Hand-over note after the visit to an outdoor-goods chain

They want an insulated water jug for picnics, fishing and site work, with a wide screw lid and a carrying handle. Their present jugs go lukewarm by lunch and are awkward to fill with ice. They will take 100,000 a year.

What they asked for:

- **Capacity:** one US gallon (3.8 L) with the lid on.
- **Heat:** filled at 90 °C in a 20 °C room, the drink is still above 60 °C after four hours. It must also serve for iced drinks.
- **Size:** it goes into a compartment of their picnic crate, 250 x 250 mm and 300 mm high, with the handle out of the way. Nothing may stick out beyond that.
- **Mass:** 2.8 kg at most, empty.
- **Handle:** people snatch full jugs off truck beds. 200 N, pulled by a hand, must leave no permanent bend.
- **Filling and washing:** a clear opening of at least 65 mm, for ice cubes and a bottle brush.
- **Lid:** off within two turns. The lid and what it screws to must stand a 10 N m twist from a strong hand.
- **Serving:** a cup can be filled without taking the wide lid off.
- **Leaks:** no drips when it lies on its side or upside down, hot or iced.
- **Surroundings:** rain, sun, sand and wet grass. The drink is at 0 to 95 °C.
- **Food contact:** everything that the drink touches must meet the US rules (FDA 21 CFR).
- **Price:** a works cost of 18 dollars or less. They sell against cheap plastic jugs and won't pay for a premium flask.

How it is built, and by whom, is open.

## Design

**What the brief means in numbers**

A full jug weighs 2.47 + 3.8 = 6.27 kg, or 62 N, so the 200 N pull is over three times its weight. The drink stores 3.8 kg x 4,190 J/kg K = 15.9 kJ/K. To stay above 60 °C for four hours, the jug may lose at most 15,900 x ln(70/40) / 14,400 s = 0.62 W/K.

**1. Keeping heat in at this price: 20 mm of filling**

A vacuum jacket insulates better, but the air would press on the 173 mm liner floor with 2,350 N. A flat floor would need about 1.7 mm of steel, and both walls would have to be airtight. The price rules that out.

I put two 10 mm layers between a thin liner and a casing. At 0.04 W/m K the side loses 0.19 W/K and the floor and top 0.05 W/K each. With lid and neck I estimate 0.45 W/K in all, which gives 67 °C after four hours. One layer would bring the total to about 0.73 W/K, and 56 °C.

**2. Squat, to fit the crate**

The body is 216 mm across, 226 mm over its waist seam, and 270 mm high over the spout cap. A slimmer body of 190 mm leaves a liner radius of 73 mm inside. The liner would then need 224 mm of height instead of 162 mm, and the jug would stand 332 mm high.

The liner holds 3.94 L to the brim. One gallon stands 35 mm below the brim, clear of everything under the lid.

**3. A bottle-shaped liner**

A 173 mm body with a 75 mm mouth can't be drawn in one piece. The liner is a drawn bottom, a drawn top with a collar, and a length of 76.2 x 0.6 mm tube as its neck, all welded in 304 stainless steel. That meets the food rules and stretches well, which decision 5 needs.

**4. A casing that closes round the filling**

One cup 205 mm deep needs a blank 2.2 times its diameter. I split the casing at the waist, 92 mm up, so the lower shell's blank is only about 1.6 times. Welding the waist would burn the paint and heat the filling, so the upper shell's edge is folded under the lower shell's flange, with sealant.

The shells are 0.61 mm DC01 steel, painted, because stainless steel outside costs more, though it wouldn't rust where sand scratches it. The four large drawn pieces have about 0.33 m² of sheet. In 0.8 mm they would add 0.5 kg and break the mass limit.

**5. Hot neck, cool casing**

The liner touches the casing's metal only at its lip. The neck tube rises through a threaded neck ring, and its end is spun outward, over the ring's rim and into a groove. This stretches the steel by about 25 percent, which would crack an enamelled liner. A silicone gasket under the lip, squeezed from 2 to 1.6 mm, keeps spills out of the filling.

The ring is welded to the upper shell, so the lid's torque needn't pass down the liner's thin neck. At the weld, 10 N m is 10,000 / 52.5 = 190 N, spread over 330 mm. The ring is galvanised steel, since the lid will wear the paint off its thread.

**6. A lid that seals on the liner**

The lid is 0.61 mm aluminium 3003 with a rolled round thread of 5 mm pitch. It comes free after about 1.7 turns; a 3 mm pitch over the same height would take 2.8. Its sponge gasket presses on the liner's lip, so the drink doesn't run over painted steel. The gasket is squeezed from 3 to 2.15 mm, and then plastic lands on the lip and stops the turn.

**7. Serving through the lid**

A tap near the bottom would drain the jug well, and it could point into a corner of the crate. But it would pierce liner, filling and casing, which costs seals and labour that the price doesn't allow. I put a spout of 16.6 mm bore in the lid, tilted 13 degrees.

The spout is moulded in polypropylene, in one with a dish that closes the lid's underside. The dish shuts in still air and keeps steam off the aluminium. A silicone cap pushes over the spout.

**8. A handle that stays where it is put**

The bail is S355 strip, 16 x 2.28 mm. With the pull spread over an 85 mm hand and no sideways help from the ears, the moment is 100 x (65.4 - 21.2) = 4,420 N mm. Divided by 13.9 mm³ that is 318 MPa, against a yield of 355 MPa.

Each ear rises through a slot in the upper shell. Its wide foot lies under the deck, so a lift presses it against the sheet instead of peeling its welds. A wave washer at each pivot, 0.3 mm thick, presses with an estimated 35 N, which gives about 140 N mm of drag in all. The bail's own weight makes 70 N mm at most, so it stays at any angle. Washers of 0.25 mm would give only about 80 N mm, too near that weight.

The bail leaves 44 mm for the fingers above the spout cap. One 20 mm lower would leave 24 mm, and in a snatch they could jam there. Folded either way, so tall a bail would strike the deck's edge with its bare legs, so the grip runs down them and rests there instead. The folded bail frees the lid. It reaches 101 mm straight out from the jug's middle and 114 mm at the grip's corners, which is 1 mm past the seam but within the 125 mm that the crate allows.

**Making, at 100,000 a year**

- Shells, liner halves, neck ring and lid: blanked, drawn, trimmed and pierced in their own dies. Holes come after drawing, and the main corners of shells and liner have radii of 10 mm or more. Threads are rolled.
- Liner neck: sawn from annealed tube.
- Bail and ears: progressive die, with bends clear of the holes.
- Rivets: cold headed in C10C and zinc plated.
- Spout: injection moulded, with thin walls and draft along the tilted tube.
- Cap: compression moulded.
- Grip: extruded TPE, cut to length.
- Gaskets, glass wool pads and wraps, and cork rings: cut flat with steel-rule dies.
- Bought: wave washers, 6.4 x 15 x 0.3 mm, stainless spring steel.

**Assembly**

1. Weld the neck ring and the ears to the upper shell, solder the ear slots, and paint both shells.
2. Weld the neck into the liner top from inside, then the top to the bottom. Leak test.
3. Lay the pressed glass wool rings on the liner and wind on the two glass wool wraps.
4. Lay the neck gasket in the ring, lower the casing top over the liner and spin the lip. The liner can still be held from below.
5. Lay two glass wool pads and two cork rings in the lower shell, set the lined top on them and fold the seam. The cork holds the liner's foot central when the jug is tipped.
6. Slide the hot grip along the bail. Spring the bail's legs inward, slip in the washers and set the rivets.
7. Snap the spout into the lid with sealant and stretch the gasket round the dish's brim. Screw the lid on and push the cap on.

**Check against the brief**

- Capacity: met, 3.8 L with the lid on.
- Heat: 67 °C after four hours by estimate; to be tested. It serves for iced drinks too: 0.45 W/K x 20 K lets in 9 W, which melts about 0.4 kg of ice in that time.
- Crate: met, 226 mm across and 270 mm high with the bail folded.
- Mass: met, 2.47 kg.
- Handle: the bail passes by the sum above, and the ears are estimated at about 180 MPa. To be tested with a pull on a whole jug, since the deck and the seam carry it too. On a thin hook the same sum gives 470 MPa, so that case relies on the ears holding the legs apart.
- Opening: met, 75 mm.
- Lid: met, about 1.7 turns. The 10 N m twist is to be tested on the thin lid's thread.
- Serving: not met with a hot drink. A cup can be filled through the spout, but the stream pulses and can splash the hand.
- Leaks: not met with a shaken hot fill, which can push the cap off. Upside down, such a fill can still drip through the relief valve asked for below; that stays open, with a question to the buyer at the end. The rest is to be tested on its side and inverted, hot and iced. At the worst tolerances and heat, the cap keeps only 0.1 mm of grip on the diameter.
- Surroundings: painted, plated or rustproof metals outside; to be tested. Sand can scratch the shells' paint down to bare DC01, which rusts, so zinc-coated sheet has to be costed and tried for them before release. The polypropylene and TPE must be bought in grades that stand the sun.
- Food contact: the drink touches 304, polypropylene, silicone and EPDM sponge, all to be bought in food grades; certificates to be obtained.
- Price: not costed; pieces, labour and tooling have to be added up against the 18 dollars before tooling is ordered. The filling, the painted mild steel and the dedicated dies serve it. Eight insulation pieces and a three-piece liner work against it in labour.

What must still change:

- The spout has no vent, so the stream pulses, and a hot drink can splash the hand with the cup. It needs an air passage beside the stream, shut by the same cap. Its width, and how far it reaches into the jug, have to be worked out; the flow is to be tested.
- A hot fill that is shaken can push the cap off, at an estimated 0.3 bar, and scald someone. The cap must screw on, with a thread that still holds while the pressure escapes, and a relief valve must open below 0.3 bar, away from the hand, so that lid and liner carry no more than now; both must be tested at that pressure. A spout thread that passes up through the lid's 20.6 mm hole, and the valve's place and seat, have to be worked out. The fingers' gap over the new cap must be checked again.

To the buyer: the model below still has the old cap and spout. We won't release it for tooling until both are changed, because each can hurt someone. Please tell us also whether a shaken hot jug may drip from the relief valve while upside down. If not, the valve needs another design.

design.py (build123d, millimetres) builds the pieces and their assembly, and ends with product, the parts list, where each made piece names the folder of its shop programs. Its other words: bodies: what moves as one, the first standing still; joins: how the copies of a body hold; joints: a tree, each at 0 in the pose drawn; holds_by: the pair that keeps a setting, or hand, or load; flexible: thin and springy; stops: copies that meet at the end of a range; springs: their two ends; order: each copy with the way it comes from, and how far; show: about six seconds of the product at work; set: formed after fitting; comes_out: pulls right out; along: threaded on before the wire is fixed; in_place: wound, tied or threaded where it sits; carries: the load of its use; yearly: how many are made in a year; spec: the ratings, loads, sizes and flows of such a product; lead: screwed in along its way.

FILE: design.py
"""Insulated one-gallon picnic jug with a screw lid, a capped spout and a swing bail."""
from math import acos, degrees, radians, tan

from build123d import *


sheet = 0.61  # stock thickness of every drawn piece
draw_radius = 1.5  # usual small corner of a drawn piece

# Casing
body_r, heel_radius = 108, 10
seam_z, seam_r, seam_radius = 92, 113, 2.5
hem_w, hem_radius = 2.5, 0.9  # the upper shell's edge is folded flat under the lower one's flange
shoulder_slope, shoulder_radius = 20, 34
deck_z, deck_r, deck_step, step_radius = 207.5, 73, 2, 3  # the raised flat round the neck
deck_bore_r, pilot_r, pilot_h = 45, 50.3, 1.5  # a low cone that centres the neck ring
recess_r, recess_depth, stand_r, recess_radius = 87, 3, 94, 8  # recessed base

# Lid
skirt_r, lid_h, lid_corner, lid_gap = 48.5, 26.5, 4.5, 6
dome_radius, dome_h, dome_fillet = 95, 8.5, 3
flare_r, flare_h, flare_radius = 50.3, 4.8, 1
curl_bore_r, curl_radius, curl_h = 49.8, 1.5, 2
seat_r, seat_rise, seat_slope = 15, 0.3, 40
spout_tilt, lid_turn = 13, 20

# Rolled round thread, right-handed; its radii are those of the lid's outside
pitch, root_r, thread_depth = 5, 48.7, 1.4
crest_radius, crest_flat = 2.1, 0.05
thread_start, run_in, run_out_land = 3, 2, 0.2
lid_thread = (5.3, 21.5)
neck_thread, thread_play = (3.5, 24.1), 0.4

# Neck ring: the liner's lip is rolled over its rim and tucked into the groove below
neck_foot_r, foot_bead_r, foot_bead_h, foot_crease = 52.5, 50.4, 2, 0.7
rim_radius, groove_r, groove_radius, ledge_r = 1.6, 45.9, 0.8, 42.6
tuck_r, tuck_angle, throat_play = 46.1, 35, 0.3

# Gaskets
gasket_r, gasket_bore_r, gasket_t, squeeze = 42, 38.5, 2, 0.4
sponge_t, sponge_squeeze, sponge_stretch = 3, 0.85, 0.8  # the brim lands on the lip at 28 % squeeze, about 2 N m
sponge_r = 47.3  # its edge presses into the lid's corner, and keeps wash water out of the dish

# Liner, 3.9 L to the brim
liner_r, liner_corner, floor_corner, weld_flange = 86.5, 15, 10, 3
liner_bottom_h, liner_top_h = 110, 53
collar_h, collar_fillet, collar_play = 7, 3, 0.05
throat_r, throat_wall, lip_radius = 38.1, 0.6, 1  # the neck is a length of 3 inch tube

# Insulation in layers, and cork rings round the liner's foot
wool_t, wool_layers = 10, 2
inner_wrap_h, outer_wrap_h, wrap_angle = 149, 131, 359
base_pad_r, top_ring_bore_r, deck_pad_r, spacer_play = 104.8, 41, 70, 0.1

# Spout, moulded in one with a dish that shuts still air in under the lid's dome
spout_r, spout_h, spout_wall, spout_draft = 9.5, 17, 1.2, 0.6
bead_z, bead_w, bead_rise, tip_radius = 12.5, 4, 0.5, 0.5
spout_hole_r, barb, barb_h = 10.3, 0.45, 2
funnel_top, funnel_end = (10.9, -1.2), (14, -32)  # (r, z) from the lid's seat
dish_r, dish_depth, dish_slope, dish_radius = 36, 16, 45, 40
sponge_seat_r, brim_edge = 40.5, 0.6  # the gasket is stretched on the brim's plain, seamless edge
riser_r, riser_draft, riser_radius, dish_flange_r, dish_edge = 39, 15, 0.5, 44.8, 0.5

# Spout cap
cap_foot_r, cap_waist_r, cap_rim_r = 13.5, 13.2, 14.4
cap_side_h, cap_h, cap_edge, cap_gap = 18, 23, 1.2, 1
cap_grip = 0.25  # a side, on spout and bead: in 60 Shore A it pulls off at 11 N wet and 29 N dry
seal_grip = 0.45  # a side, on the spout's seamless tip, where the cap seals hot or cold

# Bail, grip and ears
pivot_z, ear_x = 219, 67.5
strip_w, bail_t, ear_t = 16, 2.28, 1.71  # 13 and 15 gauge
bail_h, bail_radius = 97.5, 18  # leaves the fingers 44 mm over the spout cap
bail_lean, bail_fold = 14, 93.1  # from upright: as it stands, and folded either way onto the deck's edge
grip_w, grip_t, grip_under, grip_corner, grip_end, grip_play = 18.5, 5.6, 1.2, 2.5, 28, 0.4  # its ends keep the folded legs off the deck's paint
rib_d, ribs = 0.8, 21
boss_h, boss_margin, boss_slope = 0.8, 1.8, 30  # a boss in the deck clears the ear's bend, so that its slot fits closely
foot_r, foot_bore_r, foot_angle, toe_radius = 71.5, 53, 40, 3  # the ear's foot spreads the load under the deck
ear_radius, relief_w, slot_play = 2.6, 3, 0.15
slot_relief = 0.8  # the slot's inner edge follows the ear's bend

# Pivot: a semi-tubular shoulder rivet, and a bowed washer that presses with about 35 N; the bail drags with 140 N mm
head_d, head_h, head_edge = 11, 1.5, 1.2
shoulder_d, shoulder_edge, tail_d, rivet_fillet = 6, 0.3, 4, 0.2
hollow_d, hollow_depth, clinch_d, clinch_h, clinch_radius = 2.8, 0.8, 6.2, 0.7, 0.6
bail_hole_d, ear_hole_d = 6.4, 4.3
washer_d, washer_bore_d, washer_t, washer_free_h, washer_gap = 15, 6.4, 0.3, 1.6, 1

# Places that follow from the sizes
flange_r = seam_r - hem_radius
deck_h = deck_z - seam_z
shoulder_r, shoulder_h = deck_r + deck_step, deck_h - deck_step
shoulder_drop = (body_r - shoulder_r) * tan(radians(shoulder_slope))
lid_z = deck_z + lid_gap
land_h = lid_h - sheet
sponge_h = land_h - spout_wall
brim_h = sponge_h - sponge_t + sponge_squeeze
neck_inset = sheet + thread_play
neck_r, neck_flare_r = skirt_r - neck_inset, flare_r - neck_inset
neck_turn = lid_turn - 360 * (lid_gap - thread_play) / pitch  # the gasket lifts the lid against the flanks
neck_h = lid_gap + brim_h - throat_wall
ledge_h = neck_h - gasket_t + squeeze
rim_r = neck_r - throat_wall
rim_corner_r = rim_r + rim_radius * (tan(radians(45 + tuck_angle / 2)) - 1)
tuck_h, groove_h = (neck_h - (rim_corner_r - r) / tan(radians(tuck_angle)) for r in (tuck_r, groove_r))
wool_z = recess_depth + sheet
floor_z = wool_z + wool_layers * wool_t
wrap_z = floor_z + wool_layers * wool_t
weld_z = floor_z + liner_bottom_h
liner_top_z = weld_z + liner_top_h
collar_r = throat_r + collar_play + sheet
throat_end = liner_top_z + collar_fillet - deck_z
rivet_shoulder = bail_t + washer_gap
rivet_grip = rivet_shoulder + ear_t
bail_x = ear_x - washer_gap - bail_t / 2
ear_z = deck_z - sheet
ear_h = pivot_z - ear_z
relief_x = ear_x - ear_radius - relief_w / 4
slot_w, slot_l, slot_x = ear_t + 2 * slot_play + slot_relief, strip_w + 2 * slot_play, ear_x + (ear_t - slot_relief) / 2
seat = Pos(0, 0, lid_h + dome_h - dome_radius) * Rot(0, -spout_tilt, 0) * Pos(0, 0, dome_radius + seat_rise)
lid_place = Pos(0, 0, lid_z) * Rot(0, 0, lid_turn)
spout_place = lid_place * seat
bail_place = Pos(0, 0, pivot_z) * Rot(-bail_lean, 0, 0)

# Outside faces of the round pieces: (r, z, corner radius)
upper_line = [(deck_bore_r, deck_h + pilot_h, 0), (pilot_r - pilot_h, deck_h + pilot_h, draw_radius), (pilot_r, deck_h, draw_radius),
              (deck_r, deck_h, step_radius), (shoulder_r, shoulder_h, step_radius),
              (body_r, shoulder_h - shoulder_drop, shoulder_radius), (body_r, sheet, seam_radius), (seam_r, sheet, hem_radius)]
hem_line = [(seam_r, -2 * sheet, hem_radius), (flange_r - hem_w, -2 * sheet, 0)]
lower_line = [(flange_r, seam_z - sheet, 0), (body_r, seam_z - sheet, draw_radius), (body_r, 0, heel_radius),
              (stand_r, 0, recess_radius), (recess_r, recess_depth, recess_radius), (0, recess_depth, 0)]
neck_ledge_line = [(throat_r + throat_play, ledge_h, 0), (ledge_r, ledge_h, groove_radius),
                   (ledge_r + neck_h - ledge_h, neck_h, draw_radius)]
neck_rim_line = [(rim_corner_r, neck_h, rim_radius), (groove_r, groove_h, groove_radius), (groove_r, neck_thread[1], 0)]
neck_foot_line = [(neck_flare_r, neck_thread[0], 0), (neck_flare_r, foot_bead_h + foot_bead_r - neck_flare_r, foot_crease),
                  (foot_bead_r, foot_bead_h, draw_radius), (foot_bead_r, sheet, foot_crease), (neck_foot_r, sheet, 0)]
liner_neck_line = [(tuck_r, tuck_h, 0), (rim_corner_r, neck_h, rim_radius), (throat_r, neck_h, lip_radius), (throat_r, throat_end, 0)]
liner_top_line = [(collar_r, liner_top_h + collar_h, 0), (collar_r, liner_top_h, collar_fillet), (liner_r, liner_top_h, liner_corner),
                  (liner_r, sheet, draw_radius), (liner_r + weld_flange, sheet, 0)]
liner_bottom_line = [(liner_r + weld_flange, -sheet, 0), (liner_r, -sheet, draw_radius),
                     (liner_r, -liner_bottom_h, floor_corner), (0, -liner_bottom_h, 0)]
lid_rim_line = [(flare_r, lid_thread[0], 0), (flare_r, flare_h, flare_radius), (flare_r + flare_h, 0, curl_radius),
                (curl_bore_r, 0, curl_radius), (curl_bore_r, curl_h, 0)]
nozzle_line = [(spout_r + rise + (spout_h - z) * tan(radians(spout_draft)), z, corner) for rise, z, corner in (
    (0, spout_h, tip_radius), (0, bead_z + bead_w / 2, bead_w / 2), (bead_rise, bead_z, bead_w / 2),
    (0, bead_z - bead_w / 2, bead_w / 2), (0, barb_h, 0))]
funnel_line = [(spout_hole_r + barb, barb, 0), (spout_hole_r + barb, 0, 0), (spout_hole_r, 0, 0), (spout_hole_r, -sheet, barb),
               (*funnel_top, 0), (*funnel_end, 0)]
spout_bore_line = [(r - spout_wall, z, 0) for r, z, *_ in (nozzle_line[0], nozzle_line[-1], (spout_hole_r, -barb_h), funnel_end)]
dish_line = [(riser_r - riser_radius, brim_h, 0), (dish_r, brim_h, draw_radius),
             (dish_r - dish_depth / tan(radians(dish_slope)), brim_h - dish_depth, dish_radius), (0, brim_h - dish_depth, 0)]
dish_flange_line = [dish_line[0], (sponge_seat_r, brim_h, brim_edge), (sponge_seat_r, sponge_h, brim_edge),
                    (dish_flange_r, sponge_h, dish_edge), (dish_flange_r, land_h, dish_edge),
                    (riser_r + (sponge_h - brim_h) * tan(radians(riser_draft)), land_h, riser_radius),
                    (riser_r, brim_h + spout_wall, riser_radius), (riser_r - riser_radius, brim_h + spout_wall, 0)]
rivet_line = [(head_d / 2, -head_h, head_edge), (head_d / 2, 0, rivet_fillet), (shoulder_d / 2, 0, rivet_fillet),
              (shoulder_d / 2, rivet_shoulder, shoulder_edge), (tail_d / 2, rivet_shoulder, rivet_fillet)]
clinch_line = [(tail_d / 2, rivet_grip, 0), (clinch_d / 2, rivet_grip, 0), (clinch_d / 2, rivet_grip + clinch_h, clinch_radius),
               (hollow_d / 2, rivet_grip + clinch_h, clinch_radius)]
hollow_line = [(hollow_d / 2, rivet_grip - hollow_depth, hollow_depth)]


def rounded_line(corners):
    with BuildLine() as line:
        FilletPolyline([c[:2] for c in corners], radius=[c[2] for c in corners[1:-1]])
    return line.wire()


def revolved(outline):
    with BuildPart() as solid:
        with BuildSketch(Plane.XZ):
            make_face(outline.edges())
        revolve()
    return solid.part


def to_axis(corners):
    """The line through the corners, with both ends run in square to Z."""
    return rounded_line([(0, corners[0][1], 0), *corners, (0, corners[-1][1], 0)])


def solid_round(corners):
    return revolved(to_axis(corners).close())


def drawn_wall(corners, t=sheet):
    """A wall round Z whose outside face runs down through the corners."""
    return revolved(rounded_line(corners).offset_2d(t, side=Side.RIGHT))


def flat_ring(r, bore_r, t):
    with BuildPart() as ring:
        with BuildSketch():
            Circle(r)
            Circle(bore_r, mode=Mode.SUBTRACT)
        extrude(amount=t)
    return ring.part


def thread_form(inset, bottom, top, end_r, land):
    """The solid within a thread that lies inset under the lid's outside; it flares below, and runs out above to a land of end_r."""
    depth = thread_depth + crest_flat
    radii = (pitch ** 2 / 4 + depth ** 2) / (2 * depth)
    flank = degrees(acos(1 - depth / radii))
    r, root_radius, crest_arc = root_r - inset, radii - crest_radius + inset, flank - 5
    crest_r = r + thread_depth
    with BuildPart() as groove:
        with BuildLine() as turn:
            Helix(pitch, pitch, r)
        with BuildSketch(Plane.XZ):
            with BuildLine():
                root = CenterArc((r + root_radius, 0), root_radius, 180 - flank, 2 * flank)
                upper = JernArc(root @ 0, -(root % 0), crest_radius - inset, crest_arc)
                lower = JernArc(root @ 1, root % 1, crest_radius - inset, -crest_arc)
                Polyline(upper @ 1, upper @ 1 + (1, 0), lower @ 1 + (1, 0), lower @ 1)
            make_face()
        sweep(path=turn.wire(), is_frenet=True)
    with BuildPart() as form:
        with BuildSketch(Plane.YZ):
            Polygon((0, bottom), (crest_r, bottom), (crest_r, top - land - crest_r + end_r),
                    (end_r, top - land), (end_r, top), (0, top), align=None)
        revolve()
        for z in range(thread_start - pitch, int(top) + pitch, pitch):
            with Locations((0, 0, z)):
                add(groove.part, mode=Mode.SUBTRACT)
        with Locations((0, 0, bottom)):
            Cone(flare_r - inset, skirt_r - inset, run_in, rotation=(0, 0, 90), align=(Align.CENTER, Align.CENTER, Align.MIN))
    return form.part


def rolled_thread(inset, bottom, top, end_r):
    with BuildPart() as thread:
        add(thread_form(inset, bottom, top, end_r, run_out_land))
        add(thread_form(inset + sheet, bottom, top, end_r - sheet, run_out_land + sheet * tan(radians(45 / 2))), mode=Mode.SUBTRACT)
    return thread.part


def make_lower_shell():
    return drawn_wall(lower_line)


def embossed_shell(corners):
    """The upper shell's wall, with a boss in its deck for each ear."""
    with BuildPart() as shell:
        add(drawn_wall(corners))
        for z, mode in ((deck_h, Mode.ADD), (deck_h - sheet, Mode.SUBTRACT)):
            with BuildSketch(Plane.XY.offset(z)):
                with PolarLocations(slot_x, 2):
                    RectangleRounded(slot_w + 2 * boss_margin, slot_l + 2 * boss_margin, boss_margin)
            extrude(amount=boss_h, taper=90 - boss_slope, mode=mode)
    return shell.part


def ear_slots():
    with BuildPart() as slots:
        with BuildSketch(Plane.XY.offset(deck_h + boss_h)):
            with PolarLocations(slot_x, 2):
                RectangleRounded(slot_w, slot_l, sheet / 2)
        extrude(amount=sheet, both=True)
    return slots.part


def make_upper_shell():
    with BuildPart() as shell:
        add(embossed_shell(upper_line + hem_line))
        add(ear_slots(), mode=Mode.SUBTRACT)
    return shell.part


def make_neck_ring():
    with BuildPart() as ring:
        add(drawn_wall(neck_ledge_line + neck_rim_line))
        add(rolled_thread(neck_inset, *neck_thread, groove_r))
        add(drawn_wall(neck_foot_line))
    return ring.part


def make_liner_bottom():
    return drawn_wall(liner_bottom_line)


def make_liner_top():
    return drawn_wall(liner_top_line)


def make_liner_neck():
    return drawn_wall(liner_neck_line, throat_wall)


def make_neck_gasket():
    return flat_ring(gasket_r, gasket_bore_r, gasket_t)


def make_base_pad():
    with BuildPart() as pad:
        with BuildSketch():
            Circle(base_pad_r)
        extrude(amount=wool_t)
    return pad.part


def make_spacer_ring():
    return flat_ring(body_r - sheet - spacer_play, liner_r + spacer_play, wool_t)


def make_top_ring():
    return flat_ring(liner_r, top_ring_bore_r, wool_t)


def make_deck_pad():
    return flat_ring(deck_pad_r, throat_r, wool_t)


def wrap(r, height):
    with BuildPart() as layer:
        with BuildSketch(Plane.XZ):
            with Locations((r, 0)):
                Rectangle(wool_t, height, align=Align.MIN)
        revolve(revolution_arc=wrap_angle)
    return layer.part


def make_inner_wrap():
    return wrap(liner_r, inner_wrap_h)


def make_outer_wrap():
    return wrap(liner_r + wool_t, outer_wrap_h)


def lid_form(inset, bottom):
    """The solid within the drawn lid: dome with the spout's flat seat, gasket land and skirt."""
    with BuildPart() as form:
        with BuildSketch(Plane(seat * Rot(0, 0, 180) * Rot(90, 0, 0))):
            with BuildLine():
                flat = Line((0, -inset), (seat_r - inset * tan(radians(seat_slope / 2)), -inset))
                dome = CenterArc((0, -seat_rise - dome_radius), dome_radius - inset, 0, 90, mode=Mode.PRIVATE)
                slope = IntersectingLine(flat @ 1, (1, -tan(radians(seat_slope))), dome)
                RadiusArc(slope @ 1, dome @ 0, dome_radius - inset)
                Polyline(dome @ 0, dome.arc_center, flat @ 0)
            make_face()
            fillet(vertices().sort_by_distance(flat @ 1)[0], draw_radius - inset)
            fillet(vertices().sort_by_distance(slope @ 1)[0], draw_radius + inset)
        revolve(axis=Axis(seat))
        split(bisect_by=Plane.XY.offset(lid_h - inset))
        with BuildSketch(Plane.XY.offset(bottom)):
            Circle(skirt_r - inset)
        extrude(amount=lid_h - inset - bottom)
        land = faces().filter_by(Plane.XY).sort_by(Axis.Z)[-1]
        fillet(land.inner_wires()[0].edges(), dome_fillet + inset)
        fillet(land.outer_wire().edges(), lid_corner - inset)
    return form.part


def lid_cup(bottom):
    with BuildPart() as cup:
        add(lid_form(0, bottom))
        add(lid_form(sheet, bottom), mode=Mode.SUBTRACT)
    return cup.part


def make_lid():
    with BuildPart() as lid:
        add(lid_cup(lid_thread[1]))
        with Locations(seat):
            Hole(spout_hole_r, 2 * sheet)
        add(rolled_thread(0, *lid_thread, skirt_r))
        add(drawn_wall(lid_rim_line))
    return lid.part


def make_lid_gasket():
    return flat_ring(sponge_r, sponge_seat_r - sponge_stretch, sponge_t)


def make_spout():
    dish, flange = drawn_wall(dish_line, spout_wall), revolved(rounded_line(dish_flange_line).close())
    tube, bore = (seat * Rot(0, 0, 90) * solid_round(line) for line in (nozzle_line + funnel_line, spout_bore_line))
    with BuildPart() as spout:
        add([dish, flange, (tube - dish).solids().sort_by(Axis.Z)[-1]])
        add(bore, mode=Mode.SUBTRACT)
        fillet(edges().filter_by(lambda edge: edge.geom_type in (GeomType.BSPLINE, GeomType.ELLIPSE)), riser_radius)  # funnel to dish
    return spout.part


def make_spout_cap():
    cap_depth = spout_h - cap_gap
    grip = [(r - (seal_grip if z > bead_z else cap_grip), z - cap_gap, corner) for r, z, corner in nozzle_line]
    bore = rounded_line([(0, cap_depth, 0), *grip[:-1], (grip[-1][0], 0, cap_edge), (cap_foot_r, 0, 0)])
    with BuildPart() as cap:
        with BuildSketch(Plane.XZ):
            with BuildLine():
                add(bore)
                ThreePointArc((cap_foot_r, 0), (cap_waist_r, cap_side_h / 2), (cap_rim_r, cap_side_h))
                TangentArc((0, cap_h), (cap_rim_r, cap_side_h), tangent=(1, 0))
                Line((0, cap_h), (0, cap_depth))
            make_face()
            fillet(vertices().sort_by(Axis.X)[-2:], cap_edge)
        revolve()
    return cap.part


def bail_path(end):
    with BuildLine(Plane.XZ) as path:
        FilletPolyline((bail_x, end), (bail_x, bail_h), (-bail_x, bail_h), (-bail_x, end), radius=bail_radius)
    return path.wire()


def make_bail():
    path = bail_path(-strip_w)
    with BuildPart() as bail:
        with BuildSketch(Plane(path @ 0)):
            Rectangle(bail_t, strip_w)
        sweep(path=path)
        with BuildSketch(Plane.YZ):  # round ends and pivot holes
            Rectangle(strip_w, strip_w, align=(Align.CENTER, Align.MAX))
            Circle(strip_w / 2, mode=Mode.SUBTRACT)
            Circle(bail_hole_d / 2)
        extrude(amount=ear_x, both=True, mode=Mode.SUBTRACT)
    return bail.part


def grip_section():
    """Smooth under the fingers, ribbed on the back and both edges."""
    under, side = -bail_t / 2 - grip_under, grip_w / 2
    with BuildSketch() as section:
        with BuildLine() as back:
            FilletPolyline((under, -side), (under + grip_t, -side), (under + grip_t, side), (under, side), radius=grip_corner)
        make_face(back.wire().close().edges())
        fillet(vertices().group_by(Axis.X)[0], grip_under)
        with Locations([back.wire() @ ((k + 1) / (ribs + 1)) for k in range(ribs)]):
            Circle(rib_d / 2)
        with Locations((grip_play / 2, 0)):
            RectangleRounded(bail_t + grip_play, strip_w + grip_play, grip_play / 2, mode=Mode.SUBTRACT)
    return section.sketch


def make_grip():
    path, section = bail_path(grip_end), grip_section()
    with BuildPart() as grip:
        with BuildSketch(Plane(path @ 0)):
            add(section)
        sweep(path=path)
    return grip.part


def ear_foot():
    reach = foot_r * tan(radians(foot_angle))
    with BuildSketch() as foot:
        Circle(foot_r)
        Circle(foot_bore_r, mode=Mode.SUBTRACT)
        Polygon((0, 0), (foot_r, -reach), (2 * foot_r, 0), (foot_r, reach), align=None, mode=Mode.INTERSECT)
        fillet(vertices().filter_by(lambda corner: abs(corner.Y) > strip_w), toe_radius)
    return foot.sketch


def make_ear():
    foot, eye = ear_foot(), Plane((ear_x, 0, ear_h), x_dir=(0, 1, 0), z_dir=(1, 0, 0))
    with BuildPart() as ear:
        with BuildSketch():
            add(foot)
            with Locations((relief_x, 0)):
                Rectangle(foot_r, strip_w + 2 * relief_w, align=(Align.MIN, Align.CENTER), mode=Mode.SUBTRACT)
                with GridLocations(0, strip_w + relief_w, 1, 2):
                    Circle(relief_w / 2, mode=Mode.SUBTRACT)
        extrude(amount=-ear_t)
        with BuildSketch(Plane.XZ):
            with BuildLine():
                FilletPolyline((relief_x, 0), (ear_x, 0), (ear_x, ear_h), radius=ear_radius)
                offset(amount=ear_t, side=Side.RIGHT)
            make_face()
        extrude(amount=strip_w / 2, both=True)
        with BuildSketch(eye):
            Circle(strip_w / 2)
        extrude(amount=ear_t)
        with Locations(eye):
            Hole(ear_hole_d / 2)
    return ear.part


def make_pivot_rivet():
    return solid_round(rivet_line + clinch_line + hollow_line)

def make_wave_washer():
    """One wave at its free height, about its middle plane."""
    rise = washer_free_h - washer_t
    radius = (washer_d ** 2 / 4 + rise ** 2) / (2 * rise)
    with BuildPart() as washer:
        with BuildSketch(Plane.XZ):
            with Locations((0, washer_free_h / 2 - washer_t - radius)):
                Circle(radius + washer_t)
                Circle(radius, mode=Mode.SUBTRACT)
        extrude(amount=washer_d, both=True)
        Cylinder(washer_d / 2, washer_d, mode=Mode.INTERSECT)
        Cylinder(washer_bore_d / 2, washer_d, mode=Mode.SUBTRACT)
    return washer.part

if __name__ == "__main__":
    ear, rivet, washer = make_ear(), make_pivot_rivet(), make_wave_washer()
    base_pad, spacer = make_base_pad(), make_spacer_ring()
    sides = [Rot(0, 0, angle) for angle in (0, 180)]
    assembly = Compound(children=[
        Location((0, 0, 0)) * make_lower_shell(),  # Lower shell-1
        Location((0, 0, seam_z)) * make_upper_shell(),  # Upper shell-1
        Location((0, 0, deck_z), (0, 0, neck_turn)) * make_neck_ring(),  # Neck ring-1
        *[side * Location((0, 0, ear_z)) * ear for side in sides],  # Ear
        Location((0, 0, weld_z)) * make_liner_bottom(),  # Liner bottom-1
        Location((0, 0, weld_z)) * make_liner_top(),  # Liner top-1
        Location((0, 0, deck_z)) * make_liner_neck(),  # Liner neck-1
        Location((0, 0, deck_z + ledge_h)) * make_neck_gasket(),  # Neck gasket-1
        *[Location((0, 0, wool_z + k * wool_t)) * base_pad for k in range(wool_layers)],  # Base pad
        *[Location((0, 0, floor_z + k * wool_t)) * spacer for k in range(wool_layers)],  # Spacer ring
        Location((0, 0, liner_top_z)) * make_top_ring(),  # Top ring-1
        Location((0, 0, liner_top_z + wool_t)) * make_deck_pad(),  # Deck pad-1
        Location((0, 0, wrap_z)) * make_inner_wrap(),  # Inner wrap-1
        Location((0, 0, wrap_z), (0, 0, 180)) * make_outer_wrap(),  # Outer wrap-1
        bail_place * make_bail(),  # Bail-1
        bail_place * make_grip(),  # Grip-1
        *[side * Location((ear_x - washer_gap / 2, 0, pivot_z), (0, -90, 0)) * washer for side in sides],  # Wave washer
        *[side * Location((ear_x - rivet_shoulder, 0, pivot_z), (0, 90, 0)) * rivet for side in sides],  # Pivot rivet
        lid_place * make_lid(),  # Lid-1
        Location((0, 0, lid_z + sponge_h - sponge_t)) * make_lid_gasket(),  # Lid gasket-1
        lid_place * make_spout(),  # Spout-1
        spout_place * Location((0, 0, cap_gap)) * make_spout_cap(),  # Spout cap-1
    ])

painted = {"material": "steel DC01", "finish": "#33706a paint"}
stainless = {"material": "stainless steel 304", "finish": "stainless steel"}
firm_wool = {"material": "felt", "finish": "#d9c98a felt"}
soft_wool = {"material": "foam", "finish": "#e3d59a felt"}
spout_axis = list(Plane(spout_place).z_dir)
spout_mouth = list((spout_place * Pos(0, 0, bead_z)).position)
bail_back, bail_front = bail_lean - bail_fold, bail_lean + bail_fold
lid_off, cap_off, spout_in = 900, 30, 14  # the lid's turn, the cap's pull, and the spout's push through the lid
up, down = [0, 0, 1], [0, 0, -1]

product = {
    "name": "Insulated one-gallon picnic jug",
    "yearly": 100000,
    "pieces": {
        "Lower shell": {"folder": "lower_shell", **painted},
        "Upper shell": {"folder": "upper_shell", **painted, "set": True},
        "Neck ring": {"folder": "neck_ring", **painted, "material": "galvanised steel DX51D"},  # the lid wears the thread's paint
        "Ear": {"folder": "ear", "material": "structural steel S355", "finish": "#141c1e paint"},  # brushed over the green
        "Liner bottom": {"folder": "liner_bottom", **stainless},
        "Liner top": {"folder": "liner_top", **stainless},
        "Liner neck": {"folder": "liner_neck", **stainless, "set": True},
        "Neck gasket": {"folder": "neck_gasket", "material": "silicone", "finish": "#d8d2c4 rubber"},
        "Base pad": {"folder": "base_pad", **firm_wool},
        "Spacer ring": {"folder": "spacer_ring", "material": "cork", "finish": "cork"},  # carries the liner when the jug is tipped
        "Top ring": {"folder": "top_ring", **firm_wool},
        "Deck pad": {"folder": "deck_pad", **firm_wool},
        "Inner wrap": {"folder": "inner_wrap", **soft_wool},
        "Outer wrap": {"folder": "outer_wrap", **soft_wool},
        "Bail": {"folder": "bail", "material": "structural steel S355", "finish": "zinc steel"},
        "Grip": {"folder": "grip", "material": "TPE", "finish": "#4f462c rubber", "set": True},  # slid on hot, it cools to the bail's shape
        "Wave washer": {"bought": f"wave washer {washer_bore_d} x {washer_d} x {washer_t}, {washer_free_h} high when free",
                        "material": "stainless spring steel 301", "finish": "stainless steel", "flexible": True},
        "Pivot rivet": {"folder": "pivot_rivet", "material": "cold-heading steel C10C", "finish": "zinc steel", "set": True},
        "Lid": {"folder": "lid", "material": "aluminium 3003-H14", "finish": "aluminium"},
        # The lid's gasket is food-grade closed-cell EPDM sponge
        "Lid gasket": {"folder": "lid_gasket", "material": "foam", "finish": "#d8d2c4 rubber"},
        "Spout": {"folder": "spout", "material": "PP", "finish": "#c9cac8 plastic"},
        "Spout cap": {"folder": "spout_cap", "material": "silicone", "finish": "#7d6e4b rubber"},
    },
    "bodies": {
        "jug": ["Lower shell-1"],
        "bail": ["Bail-1", "Grip-1"],
        "lid": ["Lid-1", "Lid gasket-1", "Spout-1"],
        "cap": ["Spout cap-1"],
    },
    "joins": [
        ["Ear-1", "Upper shell-1", "weld"], ["Ear-2", "Upper shell-1", "weld"],  # four spot welds in each foot
        ["Ear-1", "Upper shell-1", "solder"], ["Ear-2", "Upper shell-1", "solder"],  # shuts the slots against spills
        ["Neck ring-1", "Upper shell-1", "weld"],  # TIG lap fillet round the foot's edge, brushed free of zinc, on a copper backing
        ["Liner neck-1", "Liner top-1", "weld"],  # lapped; the tube's end is TIG fused and dressed from inside the open cup
        ["Liner top-1", "Liner bottom-1", "weld"],  # the flanges are clamped and TIG fused to their root from outside
        ["Inner wrap-1", "Liner bottom-1", "glue"], ["Outer wrap-1", "Inner wrap-1", "glue"],  # sprayed, to keep them wound tight
        ["Base pad-2", "Base pad-1", "glue"],  # the lower pad is centred by the shell's heel
        ["Liner neck-1", "Neck ring-1", "crimp"],  # the lip is rolled round the rim, over the neck gasket
        ["Upper shell-1", "Lower shell-1", "crimp"],  # hemmed, with sealant in the seam
        ["Pivot rivet-1", "Ear-1", "stake"], ["Pivot rivet-2", "Ear-2", "stake"],
        ["Spout-1", "Lid-1", "snap"],  # the barb catches over the lid's hole, with food-grade sealant on the shoulder below
        ["Lid gasket-1", "Spout-1", "press"],  # stretched round the brim; it comes off for washing
    ],
    "joints": [
        {"name": "bail", "type": "hinge", "on": "jug", "moves": "bail", "at": [0, 0, pivot_z], "axis": [1, 0, 0],
         "range": [bail_back, bail_front], "holds_by": ["Wave washer-1", "Bail-1"]},
        {"name": "lid", "type": "screw", "on": "jug", "moves": "lid", "at": [0, 0, lid_z], "axis": up, "pitch": pitch,
         "range": [0, lid_off], "comes_out": True, "holds_by": ["Lid gasket-1", "Liner neck-1"]},
        # The cap can also be twisted, and is free once it has left the spout
        {"name": "cap", "type": "slide", "on": "lid", "moves": "cap", "at": spout_mouth, "axis": spout_axis,
         "range": [0, cap_off], "comes_out": True, "holds_by": ["Spout cap-1", "Spout-1"]},
    ],
    "stops": [
        {"joint": "bail", "at": bail_back, "between": ["Grip-1", "Upper shell-1"]},
        {"joint": "bail", "at": bail_front, "between": ["Grip-1", "Upper shell-1"]},
        {"joint": "lid", "at": 0, "between": ["Spout-1", "Liner neck-1"]},
        {"joint": "cap", "at": 0, "between": ["Spout cap-1", "Spout-1"]},
    ],
    "springs": [{"copy": f"Wave washer-{k}", "from": ["jug", [side * ear_x, 0, pivot_z]],
                 "to": ["bail", [side * (ear_x - washer_gap), 0, pivot_z]]} for k, side in ((1, 1), (2, -1))],
    "order": [
        {"group": "casing top", "steps": [
            {"put": ["Upper shell-1"]},
            {"put": ["Neck ring-1"], "from": up, "travel": 30},
            {"put": ["Ear-1", "Ear-2"], "from": down, "travel": 140},
            {"put": ["Neck gasket-1"], "from": up, "travel": 10}]},
        {"group": "lined top", "steps": [
            {"put": ["Liner top-1"]},
            {"put": ["Liner neck-1"], "from": up, "travel": 20},
            {"put": ["Liner bottom-1"], "from": down, "travel": 20},
            {"put": ["Top ring-1"], "from": up, "travel": 70},
            {"put": ["Deck pad-1"], "from": up, "travel": 70},
            {"put": ["Inner wrap-1"], "in_place": "wound"},
            {"put": ["Outer wrap-1"], "in_place": "wound"},
            {"put": ["@casing top"], "from": up, "travel": 160}]},
        {"put": ["Lower shell-1"]},
        {"put": ["Base pad-1"], "from": up, "travel": 100},
        {"put": ["Base pad-2"], "from": up, "travel": 100},
        {"put": ["Spacer ring-1"], "from": up, "travel": 100},
        {"put": ["Spacer ring-2"], "from": up, "travel": 100},
        {"put": ["@lined top"], "from": up, "travel": 100},
        {"group": "handle", "steps": [
            {"put": ["Bail-1"]},
            {"put": ["Grip-1"], "along": "Bail-1"}]},
        {"put": ["@handle"], "from": up, "travel": 40},
        {"put": ["Wave washer-1", "Wave washer-2"], "from": [0, -1, 0], "travel": 20},  # with the bail's legs sprung inward
        {"put": ["Pivot rivet-1"], "from": [-1, 0, 0], "travel": 10},
        {"put": ["Pivot rivet-2"], "from": [1, 0, 0], "travel": 10},
        {"group": "lid", "steps": [
            {"put": ["Lid-1"]},
            {"put": ["Spout-1"], "path": [[-spout_in * v for v in spout_axis], [0, 0, -45]]},
            {"put": ["Lid gasket-1"], "from": down, "travel": 30}]},
        {"put": ["@lid"], "path": [[0, 0, 25], [0, -130, 0]], "lead": pitch, "at": [0, 0, lid_z]},
        {"put": ["Spout cap-1"], "from": spout_axis, "travel": cap_off},
    ],
    "show": [
        {"move": {"bail": bail_back}, "seconds": 0.9},
        {"move": {"cap": cap_off}, "seconds": 0.7},
        {"move": {"cap": 0}, "seconds": 0.6},
        {"move": {"lid": lid_off}, "seconds": 1.6},
        {"move": {"lid": 0}, "seconds": 1.4},
        {"move": {"bail": 0}, "seconds": 0.8},
    ],
    "carries": [{"on": ["Liner bottom-1"], "newtons": 38}],
    "spec": {
        "size": [226, 226, 319], "grams": 2470,
        "loads": [{"on": "Grip-1", "newtons": 200, "way": list(Plane(bail_place).z_dir)}, {"joint": "lid", "newton_metres": 10}],
        "flows": [{"of": "water", "bar": 0.03, "in": [0, 0, weld_z], "out": spout_mouth, "open": {"cap": cap_off}, "bore": 16}],
    },
}
